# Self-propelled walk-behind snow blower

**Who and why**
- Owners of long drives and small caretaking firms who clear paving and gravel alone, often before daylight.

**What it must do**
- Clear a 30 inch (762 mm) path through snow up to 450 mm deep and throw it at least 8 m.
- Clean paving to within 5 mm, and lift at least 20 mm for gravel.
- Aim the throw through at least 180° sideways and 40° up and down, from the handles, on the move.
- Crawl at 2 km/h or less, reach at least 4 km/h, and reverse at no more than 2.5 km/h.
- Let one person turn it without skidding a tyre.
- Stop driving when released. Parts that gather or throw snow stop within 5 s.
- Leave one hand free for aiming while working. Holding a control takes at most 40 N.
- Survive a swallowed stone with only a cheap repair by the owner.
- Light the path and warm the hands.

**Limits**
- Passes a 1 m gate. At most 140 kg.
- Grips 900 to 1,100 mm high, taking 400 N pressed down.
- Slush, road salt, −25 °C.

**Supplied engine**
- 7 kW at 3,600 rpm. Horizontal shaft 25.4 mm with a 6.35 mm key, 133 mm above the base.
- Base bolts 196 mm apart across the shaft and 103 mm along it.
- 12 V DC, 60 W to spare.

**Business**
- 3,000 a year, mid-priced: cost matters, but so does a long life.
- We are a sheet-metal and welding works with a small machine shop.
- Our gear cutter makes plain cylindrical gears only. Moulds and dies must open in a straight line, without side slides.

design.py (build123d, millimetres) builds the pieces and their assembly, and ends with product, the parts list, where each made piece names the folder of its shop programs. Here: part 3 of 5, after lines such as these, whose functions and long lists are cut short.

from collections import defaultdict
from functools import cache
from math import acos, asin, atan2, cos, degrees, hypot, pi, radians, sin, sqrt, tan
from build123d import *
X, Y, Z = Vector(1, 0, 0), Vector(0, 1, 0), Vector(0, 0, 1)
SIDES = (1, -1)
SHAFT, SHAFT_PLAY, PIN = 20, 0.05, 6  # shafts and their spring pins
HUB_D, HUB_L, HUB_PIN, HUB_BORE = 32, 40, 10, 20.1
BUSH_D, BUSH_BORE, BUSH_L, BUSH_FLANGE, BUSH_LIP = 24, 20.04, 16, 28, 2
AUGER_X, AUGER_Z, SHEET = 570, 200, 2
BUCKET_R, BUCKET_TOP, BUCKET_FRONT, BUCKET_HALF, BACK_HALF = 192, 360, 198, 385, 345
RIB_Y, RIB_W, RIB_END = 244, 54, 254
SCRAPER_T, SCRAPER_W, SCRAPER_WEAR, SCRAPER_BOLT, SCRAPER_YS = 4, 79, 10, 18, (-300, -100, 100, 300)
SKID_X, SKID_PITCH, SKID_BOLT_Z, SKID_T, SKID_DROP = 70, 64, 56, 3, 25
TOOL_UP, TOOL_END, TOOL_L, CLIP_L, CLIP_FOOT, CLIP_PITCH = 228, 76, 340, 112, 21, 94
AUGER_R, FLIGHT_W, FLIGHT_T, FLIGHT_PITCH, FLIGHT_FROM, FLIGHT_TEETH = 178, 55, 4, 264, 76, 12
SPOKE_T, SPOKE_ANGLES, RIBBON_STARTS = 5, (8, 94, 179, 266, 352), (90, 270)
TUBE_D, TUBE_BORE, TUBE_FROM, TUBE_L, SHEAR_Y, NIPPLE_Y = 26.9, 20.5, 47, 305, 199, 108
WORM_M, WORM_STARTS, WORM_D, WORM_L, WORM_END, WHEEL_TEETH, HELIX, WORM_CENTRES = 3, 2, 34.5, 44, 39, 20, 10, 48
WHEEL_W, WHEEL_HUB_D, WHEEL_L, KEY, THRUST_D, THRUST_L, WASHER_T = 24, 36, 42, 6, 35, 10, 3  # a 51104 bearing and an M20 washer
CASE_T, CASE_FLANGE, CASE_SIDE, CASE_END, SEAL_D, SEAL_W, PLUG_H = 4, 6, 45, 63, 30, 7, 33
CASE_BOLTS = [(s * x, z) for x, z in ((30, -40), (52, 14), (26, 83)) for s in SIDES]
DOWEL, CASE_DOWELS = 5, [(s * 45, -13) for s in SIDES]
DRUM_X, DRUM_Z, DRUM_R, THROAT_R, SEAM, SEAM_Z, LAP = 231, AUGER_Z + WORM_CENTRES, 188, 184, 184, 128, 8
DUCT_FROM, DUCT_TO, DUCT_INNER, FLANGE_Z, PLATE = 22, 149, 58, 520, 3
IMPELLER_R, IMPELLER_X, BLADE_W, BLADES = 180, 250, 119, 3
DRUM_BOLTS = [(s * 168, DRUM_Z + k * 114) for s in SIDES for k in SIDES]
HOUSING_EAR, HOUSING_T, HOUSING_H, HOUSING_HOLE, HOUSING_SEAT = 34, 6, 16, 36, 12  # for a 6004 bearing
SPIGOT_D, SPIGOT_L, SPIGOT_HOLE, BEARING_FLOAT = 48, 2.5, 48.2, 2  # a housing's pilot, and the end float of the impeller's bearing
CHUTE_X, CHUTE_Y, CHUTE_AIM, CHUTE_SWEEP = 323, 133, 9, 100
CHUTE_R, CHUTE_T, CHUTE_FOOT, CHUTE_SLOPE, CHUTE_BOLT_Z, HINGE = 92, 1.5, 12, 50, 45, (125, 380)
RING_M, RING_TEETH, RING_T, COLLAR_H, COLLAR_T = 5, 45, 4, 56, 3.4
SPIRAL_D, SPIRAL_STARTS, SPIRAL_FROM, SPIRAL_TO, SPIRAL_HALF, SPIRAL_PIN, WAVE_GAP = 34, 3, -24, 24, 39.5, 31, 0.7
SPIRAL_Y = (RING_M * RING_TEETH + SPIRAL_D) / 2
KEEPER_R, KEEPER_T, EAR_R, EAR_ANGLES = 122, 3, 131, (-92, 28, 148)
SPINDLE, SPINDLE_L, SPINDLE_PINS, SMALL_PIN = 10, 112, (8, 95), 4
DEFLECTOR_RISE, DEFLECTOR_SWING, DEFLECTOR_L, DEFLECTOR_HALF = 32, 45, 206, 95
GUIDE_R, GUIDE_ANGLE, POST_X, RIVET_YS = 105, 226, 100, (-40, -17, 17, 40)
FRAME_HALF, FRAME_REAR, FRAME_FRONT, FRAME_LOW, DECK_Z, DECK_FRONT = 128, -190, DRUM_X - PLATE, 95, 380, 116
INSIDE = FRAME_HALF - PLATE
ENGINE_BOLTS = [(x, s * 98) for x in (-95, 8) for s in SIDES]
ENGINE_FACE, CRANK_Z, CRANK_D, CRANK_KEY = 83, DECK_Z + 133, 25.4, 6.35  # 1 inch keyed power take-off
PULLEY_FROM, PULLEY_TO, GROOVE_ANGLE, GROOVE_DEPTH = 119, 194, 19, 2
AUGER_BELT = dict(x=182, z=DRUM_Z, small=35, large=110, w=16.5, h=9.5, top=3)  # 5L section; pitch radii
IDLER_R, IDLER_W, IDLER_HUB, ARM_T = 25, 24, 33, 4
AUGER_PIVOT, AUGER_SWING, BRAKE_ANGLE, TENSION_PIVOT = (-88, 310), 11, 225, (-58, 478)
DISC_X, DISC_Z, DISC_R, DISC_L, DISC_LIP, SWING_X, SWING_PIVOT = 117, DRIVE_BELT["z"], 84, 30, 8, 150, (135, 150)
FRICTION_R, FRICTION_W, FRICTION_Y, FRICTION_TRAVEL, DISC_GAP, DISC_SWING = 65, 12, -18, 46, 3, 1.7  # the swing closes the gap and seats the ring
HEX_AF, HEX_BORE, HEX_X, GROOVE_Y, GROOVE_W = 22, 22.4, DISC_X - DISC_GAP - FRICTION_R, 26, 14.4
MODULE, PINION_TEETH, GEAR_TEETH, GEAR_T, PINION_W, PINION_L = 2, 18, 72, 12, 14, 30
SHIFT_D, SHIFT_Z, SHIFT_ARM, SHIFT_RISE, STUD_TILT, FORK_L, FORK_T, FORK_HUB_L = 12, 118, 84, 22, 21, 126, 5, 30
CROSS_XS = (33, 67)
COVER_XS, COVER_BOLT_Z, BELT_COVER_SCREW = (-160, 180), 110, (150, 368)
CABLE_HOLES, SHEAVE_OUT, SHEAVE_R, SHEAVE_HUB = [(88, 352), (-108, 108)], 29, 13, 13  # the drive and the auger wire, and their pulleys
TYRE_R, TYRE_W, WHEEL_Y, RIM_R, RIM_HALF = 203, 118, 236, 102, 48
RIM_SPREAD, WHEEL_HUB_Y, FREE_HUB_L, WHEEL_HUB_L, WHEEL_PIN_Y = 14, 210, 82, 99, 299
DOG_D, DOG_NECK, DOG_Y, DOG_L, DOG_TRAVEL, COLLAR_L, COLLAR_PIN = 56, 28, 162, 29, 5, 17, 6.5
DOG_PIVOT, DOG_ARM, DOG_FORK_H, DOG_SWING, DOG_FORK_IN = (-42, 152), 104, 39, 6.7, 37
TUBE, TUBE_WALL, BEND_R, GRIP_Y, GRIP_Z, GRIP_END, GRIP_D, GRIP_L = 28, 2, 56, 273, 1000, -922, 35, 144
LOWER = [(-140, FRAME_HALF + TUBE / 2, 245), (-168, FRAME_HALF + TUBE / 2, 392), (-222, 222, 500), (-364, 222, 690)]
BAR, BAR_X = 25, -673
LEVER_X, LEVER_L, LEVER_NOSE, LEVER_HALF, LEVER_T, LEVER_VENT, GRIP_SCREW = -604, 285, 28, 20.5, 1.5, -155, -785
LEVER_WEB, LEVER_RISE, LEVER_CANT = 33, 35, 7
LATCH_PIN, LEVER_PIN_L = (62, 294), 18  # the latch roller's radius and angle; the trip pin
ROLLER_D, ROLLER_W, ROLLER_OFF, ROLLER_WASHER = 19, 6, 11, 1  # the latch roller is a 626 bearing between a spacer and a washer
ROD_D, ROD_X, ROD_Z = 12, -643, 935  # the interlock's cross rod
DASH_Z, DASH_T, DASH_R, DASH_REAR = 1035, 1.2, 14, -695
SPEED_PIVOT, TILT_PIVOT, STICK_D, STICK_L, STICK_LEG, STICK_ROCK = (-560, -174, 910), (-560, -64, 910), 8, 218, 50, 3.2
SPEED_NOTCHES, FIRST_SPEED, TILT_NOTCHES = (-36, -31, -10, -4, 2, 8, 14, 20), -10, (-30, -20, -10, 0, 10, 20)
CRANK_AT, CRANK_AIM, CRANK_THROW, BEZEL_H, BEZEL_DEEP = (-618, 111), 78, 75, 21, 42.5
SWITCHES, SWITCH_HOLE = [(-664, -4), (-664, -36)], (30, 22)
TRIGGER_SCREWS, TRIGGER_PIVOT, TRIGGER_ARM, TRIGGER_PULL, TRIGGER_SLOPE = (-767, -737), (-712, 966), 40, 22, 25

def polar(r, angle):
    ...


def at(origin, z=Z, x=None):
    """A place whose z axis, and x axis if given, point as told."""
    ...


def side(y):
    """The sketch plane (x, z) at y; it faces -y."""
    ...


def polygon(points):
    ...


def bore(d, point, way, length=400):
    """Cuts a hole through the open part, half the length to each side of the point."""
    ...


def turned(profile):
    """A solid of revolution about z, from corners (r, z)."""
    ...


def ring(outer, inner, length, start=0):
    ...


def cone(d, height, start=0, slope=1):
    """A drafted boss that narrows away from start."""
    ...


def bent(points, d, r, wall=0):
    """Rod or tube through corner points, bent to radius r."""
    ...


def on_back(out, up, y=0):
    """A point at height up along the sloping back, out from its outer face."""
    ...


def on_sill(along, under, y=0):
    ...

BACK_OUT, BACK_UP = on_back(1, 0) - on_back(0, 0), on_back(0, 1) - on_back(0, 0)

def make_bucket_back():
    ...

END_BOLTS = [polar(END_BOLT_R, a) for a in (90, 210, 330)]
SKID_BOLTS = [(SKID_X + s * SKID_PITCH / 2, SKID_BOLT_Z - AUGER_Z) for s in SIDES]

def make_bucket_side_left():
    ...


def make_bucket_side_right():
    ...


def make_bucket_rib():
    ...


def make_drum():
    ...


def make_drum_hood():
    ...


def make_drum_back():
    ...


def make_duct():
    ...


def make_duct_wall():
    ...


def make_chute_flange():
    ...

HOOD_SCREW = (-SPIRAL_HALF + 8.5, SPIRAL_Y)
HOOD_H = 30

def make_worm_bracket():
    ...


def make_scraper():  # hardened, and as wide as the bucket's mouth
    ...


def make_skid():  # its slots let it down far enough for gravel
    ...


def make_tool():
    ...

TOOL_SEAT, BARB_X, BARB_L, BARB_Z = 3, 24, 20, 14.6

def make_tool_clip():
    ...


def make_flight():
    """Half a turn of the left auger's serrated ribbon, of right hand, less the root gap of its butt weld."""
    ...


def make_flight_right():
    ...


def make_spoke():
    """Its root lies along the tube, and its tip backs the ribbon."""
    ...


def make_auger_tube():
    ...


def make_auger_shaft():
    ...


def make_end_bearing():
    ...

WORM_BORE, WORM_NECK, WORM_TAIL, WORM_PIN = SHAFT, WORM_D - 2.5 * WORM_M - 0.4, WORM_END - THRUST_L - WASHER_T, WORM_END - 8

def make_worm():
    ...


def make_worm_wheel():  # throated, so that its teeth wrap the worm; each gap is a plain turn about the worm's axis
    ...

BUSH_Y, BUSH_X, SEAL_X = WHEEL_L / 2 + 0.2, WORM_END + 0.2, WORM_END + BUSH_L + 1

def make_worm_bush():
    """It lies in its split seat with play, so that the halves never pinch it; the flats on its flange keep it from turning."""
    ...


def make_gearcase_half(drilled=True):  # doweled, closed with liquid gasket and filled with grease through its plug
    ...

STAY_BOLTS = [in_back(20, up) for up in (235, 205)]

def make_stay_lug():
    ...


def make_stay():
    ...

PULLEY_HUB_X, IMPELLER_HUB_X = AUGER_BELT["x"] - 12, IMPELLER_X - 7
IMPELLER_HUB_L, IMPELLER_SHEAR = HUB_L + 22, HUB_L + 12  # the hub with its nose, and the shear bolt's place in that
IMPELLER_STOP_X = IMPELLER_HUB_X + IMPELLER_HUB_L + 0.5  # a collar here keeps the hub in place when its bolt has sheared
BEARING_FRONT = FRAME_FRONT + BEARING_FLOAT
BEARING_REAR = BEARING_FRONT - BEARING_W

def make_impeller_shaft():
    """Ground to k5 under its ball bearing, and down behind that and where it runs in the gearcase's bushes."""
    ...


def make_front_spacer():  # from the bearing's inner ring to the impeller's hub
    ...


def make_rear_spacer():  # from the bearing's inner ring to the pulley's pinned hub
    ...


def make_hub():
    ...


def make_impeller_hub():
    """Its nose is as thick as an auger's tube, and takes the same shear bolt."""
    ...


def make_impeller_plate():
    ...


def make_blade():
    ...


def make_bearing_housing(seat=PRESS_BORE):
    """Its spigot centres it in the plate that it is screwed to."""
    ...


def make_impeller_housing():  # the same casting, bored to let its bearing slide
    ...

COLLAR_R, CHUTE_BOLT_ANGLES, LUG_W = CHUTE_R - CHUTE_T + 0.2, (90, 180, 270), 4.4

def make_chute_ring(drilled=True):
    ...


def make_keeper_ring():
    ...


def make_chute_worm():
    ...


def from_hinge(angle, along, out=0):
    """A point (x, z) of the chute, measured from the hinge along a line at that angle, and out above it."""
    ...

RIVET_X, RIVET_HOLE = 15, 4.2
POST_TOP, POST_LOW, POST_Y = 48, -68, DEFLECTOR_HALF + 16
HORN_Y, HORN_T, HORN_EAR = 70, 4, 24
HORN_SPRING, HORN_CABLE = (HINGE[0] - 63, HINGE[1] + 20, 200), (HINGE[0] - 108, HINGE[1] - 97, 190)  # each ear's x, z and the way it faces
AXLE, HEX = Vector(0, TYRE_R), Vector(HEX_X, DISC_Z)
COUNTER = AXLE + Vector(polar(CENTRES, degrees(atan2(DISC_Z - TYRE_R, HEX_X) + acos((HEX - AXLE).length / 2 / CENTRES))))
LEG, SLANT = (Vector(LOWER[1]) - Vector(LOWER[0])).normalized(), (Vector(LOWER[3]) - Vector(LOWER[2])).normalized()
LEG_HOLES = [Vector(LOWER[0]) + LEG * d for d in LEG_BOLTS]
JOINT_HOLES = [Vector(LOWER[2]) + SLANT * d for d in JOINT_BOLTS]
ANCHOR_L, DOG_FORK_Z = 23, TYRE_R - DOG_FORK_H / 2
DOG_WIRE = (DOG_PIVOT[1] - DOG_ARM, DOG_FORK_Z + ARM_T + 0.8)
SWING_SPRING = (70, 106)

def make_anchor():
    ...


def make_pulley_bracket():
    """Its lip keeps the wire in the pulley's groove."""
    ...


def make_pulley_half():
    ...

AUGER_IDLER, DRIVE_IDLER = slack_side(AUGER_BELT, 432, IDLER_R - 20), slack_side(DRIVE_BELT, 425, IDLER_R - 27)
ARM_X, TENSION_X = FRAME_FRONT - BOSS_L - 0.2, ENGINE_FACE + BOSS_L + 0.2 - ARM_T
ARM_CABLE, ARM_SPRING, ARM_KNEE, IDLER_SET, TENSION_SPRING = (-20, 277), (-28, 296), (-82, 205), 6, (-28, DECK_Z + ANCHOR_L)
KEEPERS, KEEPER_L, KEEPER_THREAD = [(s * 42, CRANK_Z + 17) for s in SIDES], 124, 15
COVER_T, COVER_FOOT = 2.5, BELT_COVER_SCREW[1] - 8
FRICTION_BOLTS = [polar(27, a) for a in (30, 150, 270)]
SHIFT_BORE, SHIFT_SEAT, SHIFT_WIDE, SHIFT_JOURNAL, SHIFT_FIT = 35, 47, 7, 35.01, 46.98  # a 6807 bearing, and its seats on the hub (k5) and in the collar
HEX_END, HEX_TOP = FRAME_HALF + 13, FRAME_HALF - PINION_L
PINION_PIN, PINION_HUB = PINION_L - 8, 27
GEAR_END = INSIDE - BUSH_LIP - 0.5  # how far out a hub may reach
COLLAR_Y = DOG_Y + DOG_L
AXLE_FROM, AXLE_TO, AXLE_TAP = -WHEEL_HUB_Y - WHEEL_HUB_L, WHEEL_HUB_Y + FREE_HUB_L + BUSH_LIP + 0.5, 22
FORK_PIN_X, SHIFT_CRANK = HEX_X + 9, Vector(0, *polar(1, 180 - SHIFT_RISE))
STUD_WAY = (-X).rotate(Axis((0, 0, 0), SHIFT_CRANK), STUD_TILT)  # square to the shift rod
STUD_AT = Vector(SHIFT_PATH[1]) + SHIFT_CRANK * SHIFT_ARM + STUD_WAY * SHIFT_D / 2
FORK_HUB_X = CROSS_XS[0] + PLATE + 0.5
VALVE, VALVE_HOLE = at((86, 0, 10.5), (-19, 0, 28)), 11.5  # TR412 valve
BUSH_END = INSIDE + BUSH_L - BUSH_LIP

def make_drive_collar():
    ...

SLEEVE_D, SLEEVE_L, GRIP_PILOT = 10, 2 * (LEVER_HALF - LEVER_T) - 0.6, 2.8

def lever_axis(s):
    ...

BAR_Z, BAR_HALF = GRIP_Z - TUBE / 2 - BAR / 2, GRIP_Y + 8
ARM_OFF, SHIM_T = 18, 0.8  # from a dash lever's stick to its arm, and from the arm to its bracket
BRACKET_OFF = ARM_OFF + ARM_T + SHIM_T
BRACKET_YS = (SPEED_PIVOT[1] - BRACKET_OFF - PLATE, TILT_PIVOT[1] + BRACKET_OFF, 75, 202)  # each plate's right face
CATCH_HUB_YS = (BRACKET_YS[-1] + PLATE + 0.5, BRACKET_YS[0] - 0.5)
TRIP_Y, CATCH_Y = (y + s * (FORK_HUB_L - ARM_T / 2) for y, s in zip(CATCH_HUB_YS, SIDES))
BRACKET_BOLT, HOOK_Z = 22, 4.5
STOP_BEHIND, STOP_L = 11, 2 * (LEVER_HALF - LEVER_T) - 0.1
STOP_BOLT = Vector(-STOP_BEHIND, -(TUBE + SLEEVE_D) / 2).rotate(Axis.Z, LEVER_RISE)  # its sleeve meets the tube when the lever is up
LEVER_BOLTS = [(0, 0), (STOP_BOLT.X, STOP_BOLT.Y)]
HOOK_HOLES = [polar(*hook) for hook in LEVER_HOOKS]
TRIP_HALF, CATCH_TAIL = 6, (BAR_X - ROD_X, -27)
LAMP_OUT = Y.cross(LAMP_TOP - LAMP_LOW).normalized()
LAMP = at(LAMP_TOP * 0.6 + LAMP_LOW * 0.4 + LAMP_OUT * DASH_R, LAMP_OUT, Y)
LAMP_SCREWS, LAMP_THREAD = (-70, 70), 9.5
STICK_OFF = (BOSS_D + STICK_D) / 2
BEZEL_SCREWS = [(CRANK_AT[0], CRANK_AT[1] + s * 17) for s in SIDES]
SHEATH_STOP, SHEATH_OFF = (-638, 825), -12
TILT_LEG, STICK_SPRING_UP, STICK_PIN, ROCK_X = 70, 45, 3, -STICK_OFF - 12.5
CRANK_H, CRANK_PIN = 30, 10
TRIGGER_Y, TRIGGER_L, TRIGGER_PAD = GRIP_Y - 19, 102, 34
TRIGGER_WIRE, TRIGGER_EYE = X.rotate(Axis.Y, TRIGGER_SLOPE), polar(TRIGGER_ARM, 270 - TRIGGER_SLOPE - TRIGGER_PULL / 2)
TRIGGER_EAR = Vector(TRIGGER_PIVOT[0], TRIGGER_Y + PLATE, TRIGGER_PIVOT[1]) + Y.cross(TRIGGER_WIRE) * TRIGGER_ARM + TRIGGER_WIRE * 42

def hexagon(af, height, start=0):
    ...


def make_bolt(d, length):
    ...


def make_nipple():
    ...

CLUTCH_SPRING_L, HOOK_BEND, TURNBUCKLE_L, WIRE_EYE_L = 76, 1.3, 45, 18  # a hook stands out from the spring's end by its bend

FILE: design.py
def make_wire_eye():
    return turned([(0.8, -WIRE_EYE_L), (2.5, -WIRE_EYE_L), (2.5, -8), (4, -6), (4, 0), (0.8, 0)])


def make_sheave():
    half = [(6, 4), (SHEAVE_R + 2, 4), (SHEAVE_R + 2, 3), (SHEAVE_R - 0.8, 0.9)]
    return turned(half + [(r, -z) for r, z in half[::-1]])


def make_grommet():
    return turned([(1.2, -PLATE - 3), (3, -PLATE - 3), (3.7, -PLATE), (3.2, -PLATE), (3.2, 0), (4.5, 0), (4.5, 2), (1.2, 2)])


def make_valve():
    return turned([(1.5, -5), (8, -5), (8, -1.4), (6, -1), (6, 1), (7, 1.6), (4, 16), (4.5, 16), (4.5, 24), (0, 24), (0, 16), (1.5, 16)])


def make_plug():
    return turned([(0, -10), (12.35, -10), (12.35, 0), (TUBE / 2, 0), (TUBE / 2 - 1, 4), (0, 4)])


def make_key(w, length):
    with BuildPart() as part:
        with BuildSketch(Plane.YZ):
            SlotOverall(length, w, rotation=90)
        extrude(amount=w)
    return part.part


def make_idler():
    return turned([(8, 0), (IDLER_R + 3, 0), (IDLER_R, 2), (IDLER_R, IDLER_W - 2), (IDLER_R + 3, IDLER_W), (8, IDLER_W)])


def make_tyre():
    body = [(RIM_R - 3, 24), (RIM_R - 2.6, RIM_HALF - 9), (RIM_R + 12, RIM_HALF - 3), (RIM_R + 40, TYRE_W / 2 - 1), (TYRE_R - 30, TYRE_W / 2 - 3), (TYRE_R - 16, 40), (TYRE_R - 10, 12)]
    crown = [(RIM_R, TYRE_W / 2), (TYRE_R - 14, TYRE_W / 2), (TYRE_R - 4, 38), (TYRE_R, 16)]
    with BuildPart() as lugs:
        for s, turn in ((1, 10), (-1, 17.5)):
            with BuildSketch(Plane.YZ.rotated((0, 0, turn)).offset(TYRE_R - 34)):
                add(polygon([(y, s * z) for y, z in [(-12, 27), (10, 27), (17, 45), (17, 62), (-6, 62), (-6, 47)]][::s]))
                add(polygon([(y, s * z) for y, z in [(2, 2), (24, 2), (32, 21), (10, 21)]][::s]))
            extrude(amount=36)
        add(turned(crown + [(r, -z) for r, z in crown[::-1]]), mode=Mode.INTERSECT)
    with BuildPart() as part:
        add(turned(body + [(r, -z) for r, z in body[::-1]]))
        add([lug.rotate(Axis.Z, a) for lug in lugs.solids() for a in range(0, 360, 15)], clean=False)
    return part.part

def block(x0, x1, y0, y1, z0, z1, r, edge=0):
    """A housing of the engine's, with rounded corners and top edge."""
    with BuildPart() as part:
        with BuildSketch(Plane.XY.offset(z0)):
            with Locations(((x0 + x1) / 2, (y0 + y1) / 2)):
                RectangleRounded(x1 - x0, y1 - y0, r)
        extrude(amount=z1 - z0)
        if edge:
            fillet(part.edges().group_by(Axis.Z)[-1], edge)
    return part.part


ENGINE_TOP, TANK_Z, FOOT_T, FUEL_CAP, OIL_CAP = 770, 640, 14, (-121, -38), (40, 72)
CABLE_GUIDE, ENGINE_KNOBS = (-33, 121, 778), [at((-240, 180, 690), -X), at((-205, -6, 620), -X), at((-101, -205, 640), -Y)]  # choke, throttle and primer
ALTERNATOR = [Vector(-205, -100 + 12 * k, 470) for k in (0, 1)]


def make_engine():  # the block under the tank
    with BuildPart() as part:
        add(block(-120, 35, -114, 114, DECK_Z, DECK_Z + FOOT_T, 10))
        add(block(-130, ENGINE_FACE, -82, 82, DECK_Z + 4, TANK_Z, 14))
        with Locations(at((-30, 60, 545), (0, *polar(1, 18)), X)):
            add(block(-55, 55, -45, 45, 0, 215, 14, 10))
            for z in range(45, 170, 20):
                add(block(-66, 66, -54, 54, z, z + 6, 14))
        with Locations(at((-60, -128, 500), X)):
            add(ring(96, 0, 135))
        with Locations(at((0, -162, 500), X)):
            add(ring(46, 0, 66))
        with Locations(at((ENGINE_FACE, 0, CRANK_Z), X)):
            add(ring(56, 0, 10))
        bore(30, (ENGINE_FACE, 0, CRANK_Z), X, 100)
        for point in ENGINE_BOLTS:
            bore(11, (*point, DECK_Z), Z, 2 * FOOT_T)
        for point in [TENSION_PIVOT, *KEEPERS]:
            bore(8, (ENGINE_FACE, *point), X, 40)
    return part.part


def make_crankshaft():
    with BuildPart() as part:
        add(ring(29.9, 0, PULLEY_FROM - ENGINE_FACE + 50, ENGINE_FACE - 50))
        add(ring(CRANK_D, 0, PULLEY_TO - 1 - PULLEY_FROM, PULLEY_FROM))
        with Locations((CRANK_D / 2 - 3.6, 0, 157)):
            add(make_key(CRANK_KEY, 50), mode=Mode.SUBTRACT)
        bore(8, (0, 0, PULLEY_TO), Z, 60)
    return part.part


def make_engine_shroud():
    with BuildPart() as part:
        with Locations(at((-130, 0, CRANK_Z), -X)):
            add(turned([(0, 0), (126, 0), (126, 40), (100, 62), (90, 75), (0, 75)]))
        add(block(-200, 70, 108, 144, TANK_Z, 745, 4))
        add(block(-205, -130, -105, 250, 560, TANK_Z, 12))
        add(block(-205, -130, -110, -70, 455, 485, 4))
        add(block(-110, -10, -205, -173, 600, 690, 8, 5))
        add(block(-160, -60, -185, -90, 600, TANK_Z, 8))
        add(block(CABLE_GUIDE[0] - 2, CABLE_GUIDE[0] + 2, CABLE_GUIDE[1] - 3, CABLE_GUIDE[1] + 3, 745, CABLE_GUIDE[2] - 7, 1))
        with Locations(at(CABLE_GUIDE, X)):
            add(ring(18, 12, 5, -2.5))
        with Locations(at((-78, -205, 640), -Y)):  # the ignition key
            add(ring(12, 0, 28))
    return part.part


def make_fuel_tank():
    with BuildPart() as part:
        add(block(-208, 73, -173, 108, TANK_Z, ENGINE_TOP - 7, 28, 16))
        add(block(-208, -22, -173, 108, TANK_Z + 60, ENGINE_TOP, 28, 12))
        with Locations((*FUEL_CAP, ENGINE_TOP)):
            add(cone(104, 5, slope=50))
        with Locations((*OIL_CAP, ENGINE_TOP - 30)):
            add(ring(66, 0, 40), mode=Mode.SUBTRACT)
    return part.part


def make_muffler_guard():
    with BuildPart() as part:
        add(block(-222, 88, 144, 304, TANK_Z + 25, ENGINE_TOP, 16, 10))
        add(block(-240, 102, 160, 276, TANK_Z + 25, ENGINE_TOP - 35, 12, 8))
        with BuildSketch(Plane.XY.offset(ENGINE_TOP)):
            with Locations((-27, 230)):
                with GridLocations(30, 24, 6, 4):
                    RectangleRounded(22, 13, 3)
        extrude(amount=-25, mode=Mode.SUBTRACT)
    return part.part


def make_cap(d, height, flutes):
    with BuildPart() as part:
        add(ring(d, 0, height))
        fillet(part.edges().sort_by(Axis.Z)[-1], 5)
        with PolarLocations(d / 2 + 3, flutes):
            Cylinder(6, 2 * height, mode=Mode.SUBTRACT)
        add(ring(d * 0.5, d * 0.44, 1, height - 1), mode=Mode.SUBTRACT)
        add(ring(d * 0.2, 0, 1, height - 1), mode=Mode.SUBTRACT)
    return part.part


def make_engine_knob():
    with BuildPart() as part:
        add(cone(16, 16, slope=5))
        fillet(part.edges().sort_by(Axis.Z)[-1], 3)
    return part.part


def make_recoil_grip():
    corners = [(0, 0, 0), (-62, -4, 0), (-72, -52, 0), (-8, -92, 0)]
    a, b = map(Vector, corners[2:])
    with BuildPart() as part:
        add(bent(corners, 17, 16))
        with Locations(*[at(a + (b - a) * share, b - a) for share in (0.25, 0.42, 0.59, 0.76)]):
            add(ring(19, 13, 4), mode=Mode.SUBTRACT)
    return part.part

def make_grip():
    with BuildPart() as part:
        add(ring(GRIP_D, 0, GRIP_L))
        fillet(part.edges().sort_by(Axis.Z)[0], 6)
        add(ring(TUBE - 0.8, 0, GRIP_L, 3), mode=Mode.SUBTRACT)
        bore(3.6, (GRIP_D / 2, 0, GRIP_SCREW - GRIP_END), X, 12)
    return part.part


KNOB_NECK, KNOB_THREAD, KNOB_ON, STICK_THREAD = 36, 22, 20, 28


def make_knob():
    with BuildPart() as part:
        with BuildSketch():
            Ellipse(36, 29)
            split(bisect_by=Plane.XZ)
        revolve(axis=Axis.X)
        add(ring(20, 0, 20, -KNOB_NECK))
        add(ring(STICK_D, 0, KNOB_THREAD, -KNOB_NECK), mode=Mode.SUBTRACT)
    return part.part


def make_ball_knob():
    with BuildPart() as part:
        with Locations((0, 0, 40)):
            Sphere(32)
        add(ring(22, 0, 14, 3))
        add(ring(12, 0, 40), mode=Mode.SUBTRACT)
    return part.part


def make_knob_spindle():
    return turned([(0, -12), (4, -12), (4, 0), (7, 0), (7, 2.8), (5.95, 2.8), (5.95, 40), (0, 40)])


def make_lamp():
    with BuildPart() as part:
        with BuildSketch():
            SlotOverall(192, 27)
        extrude(amount=11)
        fillet(part.edges().group_by(Axis.Z)[-1], 5)
        with Locations(*[(x, 0) for x in LAMP_SCREWS]):
            add(ring(5, 0, LAMP_THREAD), mode=Mode.SUBTRACT)
        add(ring(8, 0, 10, -10))
    return part.part


def make_switch():
    w, h = SWITCH_HOLE
    with BuildPart() as part:
        add(block(-w / 2 - 3, w / 2 + 3, -h / 2 - 3, h / 2 + 3, 0, 2.5, 2))
        add(block(-w / 2 + 0.1, w / 2 - 0.1, -h / 2 + 0.1, h / 2 - 0.1, -18, 0, 1))
        with BuildSketch(Plane.XZ):
            add(polygon([(-12, 2), (12, 2), (12, 4), (0, 4.5), (-12, 9)]))
            for s in SIDES:
                add(polygon([(s * (w / 2 - 1), -DASH_T - 0.05), (s * (w / 2 + 0.4), -DASH_T - 0.05), (s * (w / 2 - 1), -10)]))
                add(polygon([(s * 8, -17), (s * 9, -17), (s * 9, -27), (s * 8, -27)]))
        extrude(amount=7, both=True)
    return part.part


def make_hinge_leaf(knuckles, drilled):
    with BuildPart() as part:
        with Locations((13.5, 0, -1.5 * CHUTE_T)):
            Box(19, 96, CHUTE_T)
        for y in knuckles:
            with BuildSketch(side(y)):
                Circle(3)
                add(polygon([(0, -CHUTE_T), (0, -2 * CHUTE_T), (5, -2 * CHUTE_T), (5, -CHUTE_T)]))
            extrude(amount=9.5, both=True)
        for y in RIVET_YS if drilled else ():
            bore(RIVET_HOLE, (RIVET_X, y), Z, 10)
    return part.part


def make_coupling():
    with BuildPart() as part:
        add(turned([(0, -32), (7, -32), (7, -14), (9, -12), (9, 20), (SPINDLE / 2 + 0.05, 20), (SPINDLE / 2 + 0.05, 0), (0, 0)]))
        bore(SMALL_PIN, (0, 0, SPINDLE_PINS[0]), X)
    return part.part


BALL_OUT, SOCKET_L = 11, 25


def make_ball_stud():
    with BuildPart() as part:
        add(hexagon(8, 2.2))
        add(ring(6, 0, 12.5, -12.5))
        add(ring(5, 0, BALL_OUT))
        with Locations((0, 0, BALL_OUT)):
            Sphere(5)
    return part.part


def make_ball_socket():
    """DIN 71802: the ball at the origin, its stud toward -y, the rod along z."""
    with BuildPart() as part:
        Sphere(8)
        add(ring(10, 0, SOCKET_L))
        Sphere(5.05, mode=Mode.SUBTRACT)
        with Locations(at((0, -2, 0), -Y)):
            add(cone(8, 8, slope=-35), mode=Mode.SUBTRACT)
        add(ring(6, 0, 15, SOCKET_L - 15), mode=Mode.SUBTRACT)
    return part.part


# ---------------------------------------------------------------- places
PLACES = defaultdict(list)


def fit(piece, *places):
    """Notes where copies of a piece go, and gives their names."""
    PLACES[piece] += places
    return [f"{piece}-{len(PLACES[piece]) - len(places) + k + 1}" for k in range(len(places))]


def place(copy):
    piece, _, number = copy.rpartition("-")
    return PLACES[piece][int(number) - 1]


def copies(piece, shape):
    return [p * shape for p in PLACES[piece]]


def spot(location, *point):
    return (location * Pos(*point)).position


def way(location, axis=Z):
    return spot(location, *axis) - location.position


def bolted(d, length, points, facing, grip=0, kind="Bolt"):
    """Bolts whose heads bear at points; with a grip, lock nuts beyond it."""
    nuts = [at(Vector(p) - facing * grip, -facing) for p in points if grip]
    return fit(f"{kind} M{d}x{length}", *[at(p, facing) for p in points]) + fit(f"Nut M{d}", *nuts)


def clinched(length, points, facing, grip):
    """M6 bolts whose heads bear at points, and the clinch nuts beyond the grip."""
    return bolted(6, length, points, facing), fit("Clinch nut M6", *[at(Vector(p) - facing * grip, -facing) for p in points])


def adjuster(point, facing, grip):
    """Two nuts and the cable adjuster between them, on a plate whose face at point looks toward the sheath."""
    return fit("Thin nut M6", at(point, facing), at(Vector(point) - facing * grip, -facing)) + fit("Cable adjuster", at(point, facing))


def pivoted(length, point, facing, grip=0):
    """A shoulder screw that stands on point; with a grip, its nut."""
    return fit(f"Shoulder screw {length}", at(point, facing)) + fit("Nut M8", *[at(Vector(point) - facing * grip, -facing)] * bool(grip))


def pin(host, z, d=PIN, length=HUB_D, axis=X):
    """A spring pin across the axis of a copy."""
    return fit(f"Spring pin {d}x{length}", at(spot(place(host), 0, 0, z), way(place(host), axis)))


def ball_bearing(size, *places):
    return fit(f"Bearing {size} inner", *places), fit(f"Bearing {size} outer", *places)


def toward(a, b, turn=0):
    return Vector(b.X - a.X, 0, b.Y - a.Y).normalized().rotate(Axis.Y, turn)


HOME, B, D = Pos(), Vector(AUGER_X, 0, AUGER_Z), Vector(0, 0, DRUM_Z)
BUCKET, DRUM, MOUNT = Pos(B), Pos(DRUM_X, 0, DRUM_Z), Pos(CHUTE_X, CHUTE_Y, FLANGE_Z)
RETURN_L, TENSION_L = 80, 95

# Bolts and studs without a lock nut carry a locking patch
# Bucket
anchor = fit("Anchor", at((FRAME_FRONT, ARM_SPRING[0], ARM_SPRING[1] + RETURN_L + ARM_T / 2), Z, -X))
fit("Bucket rib", *[BUCKET * Pos(0, s * RIB_Y, 0) for s in SIDES])
skids = fit("Skid", *[at((AUGER_X + SKID_X, s * BUCKET_HALF, 0), Z, X * s) for s in SIDES])
skid_bolts = [c for s in SIDES for c in bolted(8, 16, [B + (x, s * (BUCKET_HALF - SHEET), z) for x, z in SKID_BOLTS], Y * -s, SHEET + SKID_T, "Button screw")]
scraper_bolts = bolted(8, 16, [B + on_sill(SCRAPER_BOLT, -SHEET, y) for y in SCRAPER_YS], BACK_UP, SCRAPER_T + SHEET, "Button screw")  # heads inside, nuts underneath
clip_bolts = bolted(6, 16, [B + on_back(TOOL_SEAT, TOOL_UP + CLIP_FOOT, s * CLIP_PITCH / 2) for s in SIDES], BACK_OUT, TOOL_SEAT + SHEET)
drum_bolts = bolted(8, 20, [(FRAME_FRONT - PLATE, y, z) for y, z in DRUM_BOLTS], -X, 2 * PLATE)

# Augers, gearcase and impeller
AUGER, IMPELLER = at(B, Y, Z), at(D, X, -Z)
tubes = fit("Auger tube", *[at(B + Y * s * TUBE_FROM, Y * s, Z) for s in SIDES])
on_ribbon = lambda tube, s, start, angle: place(tube) * Rot(0, 0, s * (start + angle)) * Pos(0, 0, FLIGHT_FROM - TUBE_FROM + FLIGHT_PITCH * angle / 360)
flights = [fit(name, *[on_ribbon(tube, s, start, a) for start in RIBBON_STARTS for a in (0, 180)]) for name, tube, s in zip(("Flight", "Flight right"), tubes, SIDES)]
spokes = [fit("Spoke", *[on_ribbon(tube, s, start, a) for start in RIBBON_STARTS for a in SPOKE_ANGLES]) for tube, s in zip(tubes, SIDES)]
nipples = fit("Grease nipple", *[at(B + (0, s * NIPPLE_Y, TUBE_D / 2)) for s in SIDES])
shear_bolts = bolted(6, 35, [B + (0, s * SHEAR_Y, TUBE_D / 2) for s in SIDES], Z, TUBE_D, "Shear bolt")  # each shears at 95 N m; the worm wheel and its key bear both together
end_bearings = fit("End bearing", *[at(B + Y * s * (BUCKET_HALF - SHEET - 0.1), Y * -s, X * s) for s in SIDES])
end_bolts = fit("Tapping screw 6.3x19", *[at(B + (x, s * BUCKET_HALF, z), Y * s) for s in SIDES for x, z in END_BOLTS])
halves = fit("Gearcase half", *[at(B, Y * s, X * -s) for s in SIDES])
case_bolts = bolted(6, 25, [B + (x, -CASE_FLANGE, z) for x, z in CASE_BOLTS[:4]], -Y, 2 * CASE_FLANGE)
stay_bolts = bolted(6, 25, [B + (x, -CASE_FLANGE, z) for x, z in CASE_BOLTS[4:]], -Y, 2 * CASE_FLANGE + PLATE)
lug_bolts = bolted(6, 16, [B + (x, CASE_FLANGE, z) for x, z in STAY_BOLTS], -Y, 2 * PLATE)
dowels = fit("Dowel", *[at(B + (x, DOWEL, z), -Y) for x, z in CASE_DOWELS])
W = B + Z * WORM_CENTRES
fill_plugs = fit("Fill plug", *[at(W + Y * s * PLUG_H, Y * s) for s in SIDES])
thrust_washer = fit("Washer M20", at(W - X * WORM_TAIL, -X))
auger_bushes = fit("Bush", *[at(B + Y * s * (BUSH_Y + BUSH_LIP), Y * s) for s in SIDES])
worm_bushes = fit("Worm bush", *[at(W + X * s * (BUSH_X + BUSH_LIP), X * s, Y) for s in SIDES])
auger_seals = fit("Shaft seal", *[at(B + Y * s * (CASE_SIDE - SEAL_W), Y * s) for s in SIDES])
worm_seals = fit("Shaft seal", *[at(W + X * s * SEAL_X, X * s) for s in SIDES])
fit("Worm", at(W, X, -Z))
impeller_hub, pulley_hub, impeller_stop = [fit(name, at(D + X * x, X, -Z))[0] for name, x in (("Impeller hub", IMPELLER_HUB_X), ("Hub", PULLEY_HUB_X), ("Impeller collar", IMPELLER_STOP_X))]
impeller_bolt = bolted(6, 35, [D + (IMPELLER_HUB_X + IMPELLER_SHEAR, 0, TUBE_D / 2)], Z, TUBE_D, "Shear bolt")
blades = fit("Blade", *[at(D + X * (IMPELLER_X + PLATE), X, (0, *polar(1, 360 * k / BLADES))) for k in range(BLADES)])
pulley_halves = fit("Pulley half", *[at(D + X * AUGER_BELT["x"], X * s) for s in SIDES])
worm_pin, stop_pin, pulley_pin = pin("Worm-1", WORM_PIN, length=26), pin(impeller_stop, COLLAR_PIN), pin(pulley_hub, HUB_L - HUB_PIN)
seats = [at(D + X * FRAME_FRONT, -X, Y), *[at((HEX_X, s * FRAME_HALF, DISC_Z), Y * s, Z) for s in SIDES]]
housings = fit("Impeller housing", seats[0]) + fit("Bearing housing", *seats[1:])
# The gearcase alone locates the impeller shaft endwise: the rear bearing's inner ring lies between two spacers, and its outer ring floats in its H7 seat, clear of the lip
inners, outers = ball_bearing(6004, seats[0] * Pos(0, 0, -BEARING_FLOAT), *seats[1:])
housing_bolts, housing_nuts = zip(*[clinched(16, [spot(seat, s * HOUSING_EAR, 0, HOUSING_T) for s in SIDES], way(seat), HOUSING_T + PLATE) for seat in seats])

# Engine and belts
CRANK = at((0, 0, CRANK_Z), X, Z)
engine_bolts = bolted(10, 30, [(x, y, DECK_Z + FOOT_T) for x, y in ENGINE_BOLTS], Z, FOOT_T + PLATE)
pulley_bolt = bolted(8, 25, [(PULLEY_TO + 3, 0, CRANK_Z)], X)
keepers = fit("Belt keeper", *[at((ENGINE_FACE - KEEPER_THREAD, y, z), X) for y, z in KEEPERS])
keeper_locks = fit("Thin nut M8", *[at((ENGINE_FACE, y, z), X) for y, z in KEEPERS])
idler_places = [at((ARM_X - IDLER_HUB, *AUGER_IDLER), X), at((TENSION_X + ARM_T + IDLER_HUB, *DRIVE_IDLER), -X)]
idlers, idler_hubs = fit("Idler", *idler_places), fit("Idler hub", *idler_places)
idler_bolts = [bolted(10, 50, [spot(p, 0, 0, IDLER_HUB + ARM_T)], way(p), IDLER_HUB + ARM_T) for p in idler_places]
arm_bosses = fit("Arm boss", at((ARM_X, *AUGER_PIVOT), X), at((TENSION_X + ARM_T, *TENSION_PIVOT), -X))
arm_screws = [pivoted(25, (FRAME_FRONT, *AUGER_PIVOT), -X, PLATE), pivoted(25, (ENGINE_FACE, *TENSION_PIVOT), X)]
return_springs = fit("Brake spring", at(spot(place(anchor[0]), ANCHOR_L, 0, -ARM_T / 2), -Z)) + fit("Return spring", at((CROSS_XS[1] + PLATE, *SWING_SPRING), X))
deck_anchor = fit("Deck anchor", at((DECK_FRONT - 12, TENSION_SPRING[0] + 9.5 + TENSION_L + ARM_T / 2, DECK_Z), Y, Z))
fit("Tension spring", at(spot(place(deck_anchor[0]), ANCHOR_L, 0, -ARM_T / 2), -Y))
cover_bolts, cover_nuts = zip(*[clinched(12, [(x, s * (FRAME_HALF + 1.5), COVER_BOLT_Z) for x in COVER_XS], Y * s, 1.5 + PLATE) for s in SIDES])
belt_cover_bolts, belt_cover_nuts = zip(*[clinched(12, [(BELT_COVER_SCREW[0], s * (FRAME_HALF + COVER_T + 0.7), BELT_COVER_SCREW[1])], Y * s, COVER_T + 0.7 + PLATE) for s in SIDES])
side_nuts = [housing_nuts[k + 1] + cover_nuts[k] + belt_cover_nuts[k] for k in (0, 1)]

# Traction
on_y = lambda centre, y, x, s=1: at((centre.X, y, centre.Y), Y * s, x)
DISC, FIRST, SECOND = at((DISC_X, 0, DISC_Z), X), toward(HEX, COUNTER), toward(COUNTER, AXLE)

FRICTION, HALF_TOOTH = on_y(HEX, FRICTION_Y, FIRST), 180 / GEAR_TEETH
cross_plates = fit("Cross plate", *[Pos(x, 0, 0) for x in CROSS_XS])
disc_inners, disc_outers = ball_bearing(6202, *[DISC * Pos(0, 0, DISC_LIP + 11 * k) for k in (0, 1)])
disc_bolt = bolted(8, 45, [(DISC_X + DISC_LIP - 2, 0, DISC_Z)], -X, SWING_X + ARM_T - DISC_X - DISC_LIP + 2)
swing_screws = [pivoted(5, (SWING_PIVOT[0], s * INSIDE, SWING_PIVOT[1]), Y * -s, PLATE) for s in SIDES]
friction_bolts = bolted(6, 12, [spot(FRICTION, *p, -2) for p in FRICTION_BOLTS], -Y)
shift_inner, shift_outer = ball_bearing(6807, FRICTION * Pos(0, 0, GROOVE_Y - SHIFT_WIDE / 2))
SNAP_RINGS = FRICTION * Pos(0, 0, GROOVE_Y + SHIFT_WIDE / 2)
frame_bushes = [fit("Bush", *[on_y(c, s * INSIDE, X, s) for c in (AXLE, COUNTER)]) for s in SIDES]
pinions = fit("Pinion", on_y(HEX, HEX_TOP, FIRST), on_y(COUNTER, PINION_L - GEAR_END, SECOND, -1))
gears = fit("Gear", on_y(COUNTER, HEX_TOP + PINION_W / 2, toward(COUNTER, HEX, HALF_TOOTH)), on_y(AXLE, PINION_L - GEAR_END - PINION_W / 2, toward(AXLE, COUNTER, HALF_TOOTH)))
counter_hub, axle_hub = fit("Hub", on_y(COUNTER, GEAR_END, SECOND, -1), on_y(AXLE, HUB_L - GEAR_END, X, -1))
pinion_pins = [pin(p, PINION_PIN, length=26) for p in pinions]
counter_pin, axle_pin = (pin(h, HUB_L - HUB_PIN) for h in (counter_hub, axle_hub))
rims = [fit("Rim half", on_y(AXLE, s * WHEEL_Y, X, -s)) + fit("Valve rim", on_y(AXLE, s * WHEEL_Y, X, s)) for s in SIDES]
valves = fit("Tyre valve", *[place(outer) * VALVE for _, outer in rims])
tyres = fit("Tyre", *[on_y(AXLE, s * WHEEL_Y, X) for s in SIDES])
on_axle = lambda y, s=1: on_y(AXLE, y, X, s)
wheel_hubs = fit("Free hub", on_axle(WHEEL_HUB_Y)) + fit("Wheel hub", on_axle(-WHEEL_HUB_Y, -1))
wheel_bushes = fit("Bush", on_axle(WHEEL_HUB_Y), on_axle(WHEEL_HUB_Y + FREE_HUB_L, -1))
wheel_bolt = bolted(6, 45, [(HUB_D / 2, -WHEEL_PIN_Y, TYRE_R)], X, HUB_D)
axle_bolt = bolted(8, 20, [(0, AXLE_TO + WASHER_T, TYRE_R)], Y)
fit("Drive collar", on_axle(COLLAR_Y))
collar_pin = pin("Drive collar-1", COLLAR_PIN)
axle_washers = fit("Washer M20", on_axle(BUSH_END), on_axle(-BUSH_END - 0.5, -1))
DOG_SPRING_L = DOG_Y - BUSH_END - WASHER_T
fit("Dog spring", on_axle(BUSH_END + WASHER_T))
dog_screw = pivoted(40, (*DOG_PIVOT, DOG_FORK_Z - 0.2), Z, ARM_T)
SHIFT = Vector(0, FRICTION_Y + GROOVE_Y, SHIFT_Z)
fit("Fork hub", at(SHIFT + X * FORK_HUB_X, X, Y))
fork_pin = pin("Fork hub-1", FORK_PIN_X - FORK_HUB_X, SMALL_PIN, 20)

# Chute
CHUTE, CHUTE_RATIO = MOUNT * Rot(0, 0, CHUTE_AIM), RING_TEETH // SPIRAL_STARTS
KNUCKLE = CHUTE * Pos(HINGE[0], 0, HINGE[1])
DEFLECTOR = KNUCKLE * Rot(0, -DEFLECTOR_RISE, 0)
SPIRAL_AT, SPIRAL_PHASE = spot(MOUNT, 0, SPIRAL_Y, RING_T / 2), (CHUTE_AIM - 90) * CHUTE_RATIO % 360
fit("Chute worm", at(SPIRAL_AT, X, (-Y).rotate(Axis.X, SPIRAL_PHASE)))
wave_washers = fit("Wave washer M10", *[at(SPIRAL_AT + X * s * (SPIRAL_HALF + 0.1), X * s) for s in SIDES])  # pressed to 85 N, their drag keeps the chute's aim
HANDLE = at((*CRANK_AT, DASH_Z + BEZEL_H + 0.3), Z, polar(1, CRANK_AIM))
spindles = fit("Spindle", place("Chute worm-1") * Pos(0, 0, SPIRAL_PIN - SPINDLE_PINS[1]), HANDLE * Pos(0, 0, CRANK_PIN - SPINDLE_PINS[1]) * Rot(0, 0, 90))
couplings = fit("Shaft coupling", *map(place, spindles))
coupling_pins = [pin(s, SPINDLE_PINS[0], SMALL_PIN, 20) for s in spindles]
spindle_pins = [pin(s, SPINDLE_PINS[1], SMALL_PIN, 20) for s in spindles]
keeper_bolts, keeper_nuts = clinched(12, [spot(MOUNT, *polar(EAR_R, a), KEEPER_T) for a in EAR_ANGLES], Z, KEEPER_T + PLATE)
hood_screw, hood_nut = clinched(12, [spot(MOUNT, *HOOD_SCREW, HOOD_H + KEEPER_T)], Z, KEEPER_T + PLATE)
COLLAR_SEAT = COLLAR_R - COLLAR_T - 0.35
chute_bolts = [c for a in CHUTE_BOLT_ANGLES for c in bolted(6, 16, [spot(CHUTE, *polar(COLLAR_SEAT, a), CHUTE_BOLT_Z)], -way(CHUTE, Vector(polar(1, a))), CHUTE_R - COLLAR_SEAT, "Button screw")]
GUIDE = from_hinge(DEFLECTOR_RISE + GUIDE_ANGLE, GUIDE_R)
guide_screw = pivoted(4, spot(CHUTE, GUIDE[0], -CHUTE_R, GUIDE[1]), -way(CHUTE, Y), CHUTE_T)
rivets = fit("Rivet", *[DEFLECTOR * Pos(RIVET_X, y, SHEET) for y in RIVET_YS])
LIFT_FROM, LIFT_TO = spot(CHUTE, HORN_SPRING[0], POST_Y, HORN_SPRING[1]), spot(DEFLECTOR, POST_X, POST_Y, POST_TOP)
LIFT_WAY, LIFT_L = (LIFT_TO - LIFT_FROM).normalized(), round((LIFT_TO - LIFT_FROM).length) - 6
fit("Deflector spring", at(LIFT_FROM + LIFT_WAY * 3.8, LIFT_WAY))

# Handles and controls
leg_bolts = [c for s in SIDES for c in bolted(8, 45, [(p.X, s * (p.Y + TUBE / 2), p.Z) for p in LEG_HOLES], Y * s, TUBE + PLATE)]
joint_bolts = [bolted(8, 70, [(p.X, s * (p.Y + 1.5 * TUBE), p.Z) for p in JOINT_HOLES], Y * s, 2 * TUBE, "Button screw") for s in SIDES]
LEVERS = [at((LEVER_X, s * GRIP_Y, GRIP_Z), X.cross(lever_axis(s)), X) * Rot(0, LEVER_RISE, 0) for s in SIDES]
levers, sleeves = fit("Clutch lever", *LEVERS), fit("Pivot sleeve", *[at(p.position, way(p, Y)) for p in LEVERS])
stop_sleeves = fit("Stop sleeve", *[at(spot(p, STOP_BOLT.X, 0, STOP_BOLT.Y), way(p, Y)) for p in LEVERS])
plugs = fit("Tube plug", *[at((LOWER[0][0], s * LOWER[0][1], LOWER[0][2]), -LEG) for s in SIDES])
inboard = lambda k, point, off: spot(LEVERS[k], point[0], -SIDES[k] * (LEVER_HALF + off), point[1])
cable_arms = fit("Cable arm", *[p * Pos(0, -s * (LEVER_HALF + PLATE / 2), 0) for p, s in zip(LEVERS, SIDES)])
lever_pins = fit("Lever pin", at(inboard(0, LEVER_BOLTS[1], PLATE), -lever_axis(1)))
LATCH = at(inboard(1, polar(*LATCH_PIN), PLATE), lever_axis(-1))
roller_inner, roller_outer = ball_bearing(626, LATCH * Pos(0, 0, ROLLER_OFF))
lever_bolt = lambda k, length, point, off, grip: bolted(6, length, [inboard(k, point, off)], lever_axis(SIDES[k]) * -SIDES[k], off + grip)
lever_bolts = [lever_bolt(0, 55, LEVER_BOLTS[0], PLATE, 2 * LEVER_HALF) + lever_bolt(0, 70, LEVER_BOLTS[1], PLATE + LEVER_PIN_L, 2 * LEVER_HALF),
               [name for point in LEVER_BOLTS for name in lever_bolt(1, 55, point, PLATE, 2 * LEVER_HALF)]]
latch_bolt = bolted(6, 30, [inboard(1, polar(*LATCH_PIN), 0)], -lever_axis(-1), PLATE + ROLLER_OFF + ROLLER_W + ROLLER_WASHER)
catch_hubs = fit("Catch hub", *[at((ROD_X, y, ROD_Z), Y * s, Z) for y, s in zip(CATCH_HUB_YS, SIDES)])
catch_pins = [name for hub in catch_hubs for name in pin(hub, FORK_PIN_X - FORK_HUB_X, SMALL_PIN, 20, -X)]
CATCH_SPRING_L = BAR_Z - BAR / 2 - ROD_Z - CATCH_TAIL[1] - 6.5
fit("Catch spring", at((BAR_X, CATCH_Y, BAR_Z - BAR / 2 - 0.25), -Z))


def sheave(wall, hole, to):
    """The place of a pulley that turns a wire from along x toward a point; it is tilted into the plane of both runs."""
    up = Vector(0, to.Y - hole[0], to.Z - hole[1]).normalized()
    return at(Vector(wall - SHEAVE_OUT, *hole) + up * SHEAVE_R, up.cross(X), -X)


def leaving(pulley, to, s=1):
    """Where a wire leaves its pulley for a point."""
    p = (pulley.inverse() * Pos(to)).position
    return spot(pulley, *polar(SHEAVE_R, degrees(atan2(p.Y, p.X) - s * acos(SHEAVE_R / p.length))))


HOOKS, ARM_EYE = [inboard(k, HOOK_HOLES[k], PLATE + 0.8) for k in (0, 1)], Vector(ARM_X + ARM_T + 0.8, *ARM_CABLE)
SHEAVES = [*[sheave(FRAME_REAR, hole, hook) for hole, hook in zip(CABLE_HOLES, HOOKS)], sheave(FRAME_FRONT, CABLE_HOLES[1], ARM_EYE)]
sheaves, sheave_hubs, sheave_brackets = (fit(name, *SHEAVES) for name in ("Cable pulley", "Cable pulley hub", "Pulley bracket"))
sheave_bolts = [bolted(6, 25, [spot(p, 0, 0, -SHEAVE_HUB / 2)], -way(p), SHEAVE_HUB + PLATE) for p in SHEAVES]
grommets = fit("Grommet", *[at((FRAME_REAR, *hole), -X) for hole in CABLE_HOLES])
RUNS = [at(leaving(p, hook), hook - leaving(p, hook), (hook - leaving(p, hook)).cross(Y)) for p, hook in zip(SHEAVES, HOOKS)]
clutch_springs = fit("Clutch spring", *[run * Pos(0, 0, up) for run, up in zip(RUNS, (40, 200))])
turnbuckles = fit("Turnbuckle", *[place(spring) * Pos(0, 0, CLUTCH_SPRING_L + HOOK_BEND) for spring in clutch_springs])
wire_eyes = fit("Wire eye", *[place(spring) * Pos(0, 0, -HOOK_BEND) for spring in clutch_springs])
HOOK_X = BAR_X + BAR / 2 + 0.3
LEVER_SPRING_L = LEVER_X - STOP_BEHIND - SLEEVE_D / 2 - 0.3 - HOOK_X
lever_springs = fit("Lever spring", *[at((HOOK_X, s * GRIP_Y, BAR_Z + HOOK_Z), X) for s in SIDES])
grips = fit("Heated grip", *[at((GRIP_END, s * GRIP_Y, GRIP_Z), X, Z) for s in SIDES])
grip_screws = fit("Tapping screw 3.5x9.5", *[Pos(GRIP_SCREW, s * GRIP_Y, GRIP_Z + GRIP_D / 2) for s in SIDES])
engine_knobs = fit("Engine knob", *ENGINE_KNOBS)
brackets = fit("Dash bracket", *[Pos(0, y, 0) for y in BRACKET_YS])
dash_bolts = bolted(8, 40, [(BAR_X - BAR / 2, y + BRACKET_BOLT, BAR_Z) for y in BRACKET_YS], -X, BAR + PLATE)
STICKS = [Pos(pivot) * Rot(0, lean, 0) * at((0, 0, 0), Y * -s, X * s) for pivot, lean, s in ((SPEED_PIVOT, FIRST_SPEED, 1), (TILT_PIVOT, TILT_NOTCHES[0], -1))]
STICK_SPRING_L = ARM_OFF - STICK_D / 2
shims = fit("Shim", *[p * Pos(0, 0, ARM_OFF + ARM_T) for p in STICKS])
arm_pivots = [pivoted(5, spot(p, 0, 0, BRACKET_OFF), -way(p), PLATE) for p in STICKS]
rock_pivots = [pivoted(25, spot(p, ROCK_X, 0, 0), way(p, X), ARM_T) for p in STICKS]
stick_bosses = fit("Arm boss", *[p * at((ROCK_X + 0.2, 0, 0), X) for p in STICKS])
sticks = fit("Stick", *[p * at((-STICK_OFF, 0, 0), Y, Z) for p in STICKS])
knobs = fit("Lever knob", *[p * at((-STICK_OFF, STICK_L + KNOB_NECK - KNOB_ON, 0), Y, X) for p in STICKS])
knob_locks = fit("Thin nut M8", *[place(knob) * at((0, 0, -KNOB_NECK), -Z) for knob in knobs])
stick_springs = fit("Stick spring", *[p * Pos(-STICK_OFF, STICK_SPRING_UP, STICK_D / 2) for p in STICKS])
stick_pins = fit("Spring pin 3x20", *[p * at((-STICK_OFF, STICK_SPRING_UP, ARM_OFF - STICK_SPRING_UP * tan(radians(STICK_ROCK)) - 10.1), -Z) for p in STICKS])  # each guides the spring and stops the stick
studs = fit("Ball stud", at(SHIFT + STUD_AT, STUD_WAY), at(spot(STICKS[0], STICK_LEG, 0, ARM_OFF + ARM_T), -Y))
stud_nut = fit("Nut M6", at(spot(STICKS[0], STICK_LEG, 0, ARM_OFF), Y))
BALLS = [spot(place(s), 0, 0, BALL_OUT) for s in studs]
LINK, LINK_L = (BALLS[1] - BALLS[0]).normalized(), round((BALLS[1] - BALLS[0]).length) - 26
sockets = fit("Ball socket", *[at(ball, LINK * s, way(place(stud)).cross(LINK * s)) for ball, stud, s in zip(BALLS, studs, SIDES)])
jam_nuts = fit("Nut M6", *[place(socket) * Pos(0, 0, SOCKET_L) for socket in sockets])
lamp_bolts = bolted(5, 10, [spot(LAMP, x, 0, -DASH_T) for x in LAMP_SCREWS], -LAMP_OUT)
switches = fit("Rocker switch", *[Pos(*p, DASH_Z) for p in SWITCHES])
bezel_screws = fit("Tapping screw 4.2x9.5", *[at((*p, DASH_Z - DASH_T), -Z) for p in BEZEL_SCREWS])
TRIGGER, BALL_KNOB = Pos(TRIGGER_PIVOT[0], TRIGGER_Y - 0.25, TRIGGER_PIVOT[1]) * Rot(0, -TRIGGER_PULL, 0), HANDLE * Pos(CRANK_THROW, 0, CRANK_H)
trigger_bolts = bolted(5, 40, [(x, GRIP_Y, GRIP_Z + TUBE / 2) for x in TRIGGER_SCREWS], Z, TUBE + PLATE, "Button screw")
trigger_screw = pivoted(4, (TRIGGER_PIVOT[0], TRIGGER_Y, TRIGGER_PIVOT[1]), -Y, PLATE)
dog_adjusters = adjuster(TRIGGER_EAR - Y * 14 + TRIGGER_WIRE * 2 * PLATE, TRIGGER_WIRE, PLATE), adjuster((FRAME_REAR, *DOG_WIRE), -X, PLATE)
HORN_OUT = way(CHUTE, X.rotate(Axis.Y, -HORN_CABLE[2]))

tilt_adjusters = (adjuster((SHEATH_STOP[0], BRACKET_YS[1] + SHEATH_OFF, SHEATH_STOP[1] - 2 * PLATE), -Z, PLATE),
                  adjuster(spot(CHUTE, HORN_CABLE[0], POST_Y, HORN_CABLE[1]) + HORN_OUT * HORN_T / 2, HORN_OUT, HORN_T))

if __name__ == "__main__":
    assembly = Compound(children=[
        BUCKET * make_bucket_back(),  # Bucket back-1
        BUCKET * make_bucket_side_left(),  # Bucket side left-1
        BUCKET * make_bucket_side_right(),  # Bucket side right-1
        *copies("Bucket rib", make_bucket_rib()),  # Bucket rib
        DRUM * make_drum(),  # Drum-1
        DRUM * make_drum_hood(),  # Drum hood-1
        DRUM * make_drum_back(),  # Drum back-1
        DRUM * make_duct(),  # Duct-1
        DRUM * Pos((DUCT_FROM + DUCT_TO) / 2, DRUM_R, 0) * make_duct_wall(),  # Duct wall-1
        MOUNT * make_chute_flange(),  # Chute flange-1
        MOUNT * make_worm_bracket(),  # Worm bracket-1
        *copies("Anchor", make_anchor()),  # Anchor
        *copies("Deck anchor", make_anchor()),  # Deck anchor
        *copies("Pulley bracket", make_pulley_bracket()),  # Pulley bracket
        at(B + on_sill(-SCRAPER_WEAR, SCRAPER_T), BACK_UP, -Y) * make_scraper(),  # Scraper-1
        *copies("Skid", make_skid()),  # Skid
        at(B + on_back(0, TOOL_UP), BACK_OUT, -Y) * make_tool_clip(),  # Tool clip-1
        at(B + on_back(TOOL_SEAT, TOOL_UP, TOOL_END), BACK_OUT, -Y) * make_tool(),  # Tool-1
        AUGER * make_auger_shaft(),  # Auger shaft-1
        AUGER * make_worm_wheel(),  # Worm wheel-1
        AUGER * Pos(SHAFT / 2 - 3.5, 0, 0) * make_key(KEY, WHEEL_L - 2),  # Wheel key-1
        *copies("Auger tube", make_auger_tube()),  # Auger tube
        *copies("Flight", make_flight()),  # Flight
        *copies("Flight right", make_flight_right()),  # Flight right
        *copies("Spoke", make_spoke()),  # Spoke
        *copies("Grease nipple", make_nipple()),  # Grease nipple
        *copies("End bearing", make_end_bearing()),  # End bearing
        *copies("Gearcase half", make_gearcase_half()),  # Gearcase half
        *copies("Dowel", ring(DOWEL, 0, 2 * DOWEL)),  # Dowel
        *copies("Fill plug", make_bolt(8, 10)),  # Fill plug
        BUCKET * make_stay_lug(),  # Stay lug-1
        BUCKET * make_stay(),  # Stay-1
        IMPELLER * make_impeller_shaft(),  # Impeller shaft-1
        at(D + X * BEARING_FRONT, X) * make_front_spacer(),  # Front spacer-1
        at(D + X * BEARING_REAR, -X) * make_rear_spacer(),  # Rear spacer-1
        *copies("Worm", make_worm()),  # Worm
        *copies("Worm bush", make_worm_bush()),  # Worm bush
        at(W - X * WORM_END, X) * ring(THRUST_D, SHAFT, THRUST_L),  # Thrust bearing-1
        at(D + X * IMPELLER_X, X) * make_impeller_plate(),  # Impeller plate-1
        *copies("Blade", make_blade()),  # Blade
        *copies("Hub", make_hub()),  # Hub
        *copies("Impeller hub", make_impeller_hub()),  # Impeller hub
        *copies("Impeller collar", make_drive_collar()),  # Impeller collar
        *copies("Pulley half", make_pulley_half()),  # Pulley half

        *copies("Impeller housing", make_impeller_housing()),  # Impeller housing
        *copies("Bearing housing", make_bearing_housing()),  # Bearing housing
        CHUTE * make_chute_ring(),  # Chute ring-1
        MOUNT * make_keeper_ring(),  # Keeper ring-1

        *copies("Chute worm", make_chute_worm()),  # Chute worm
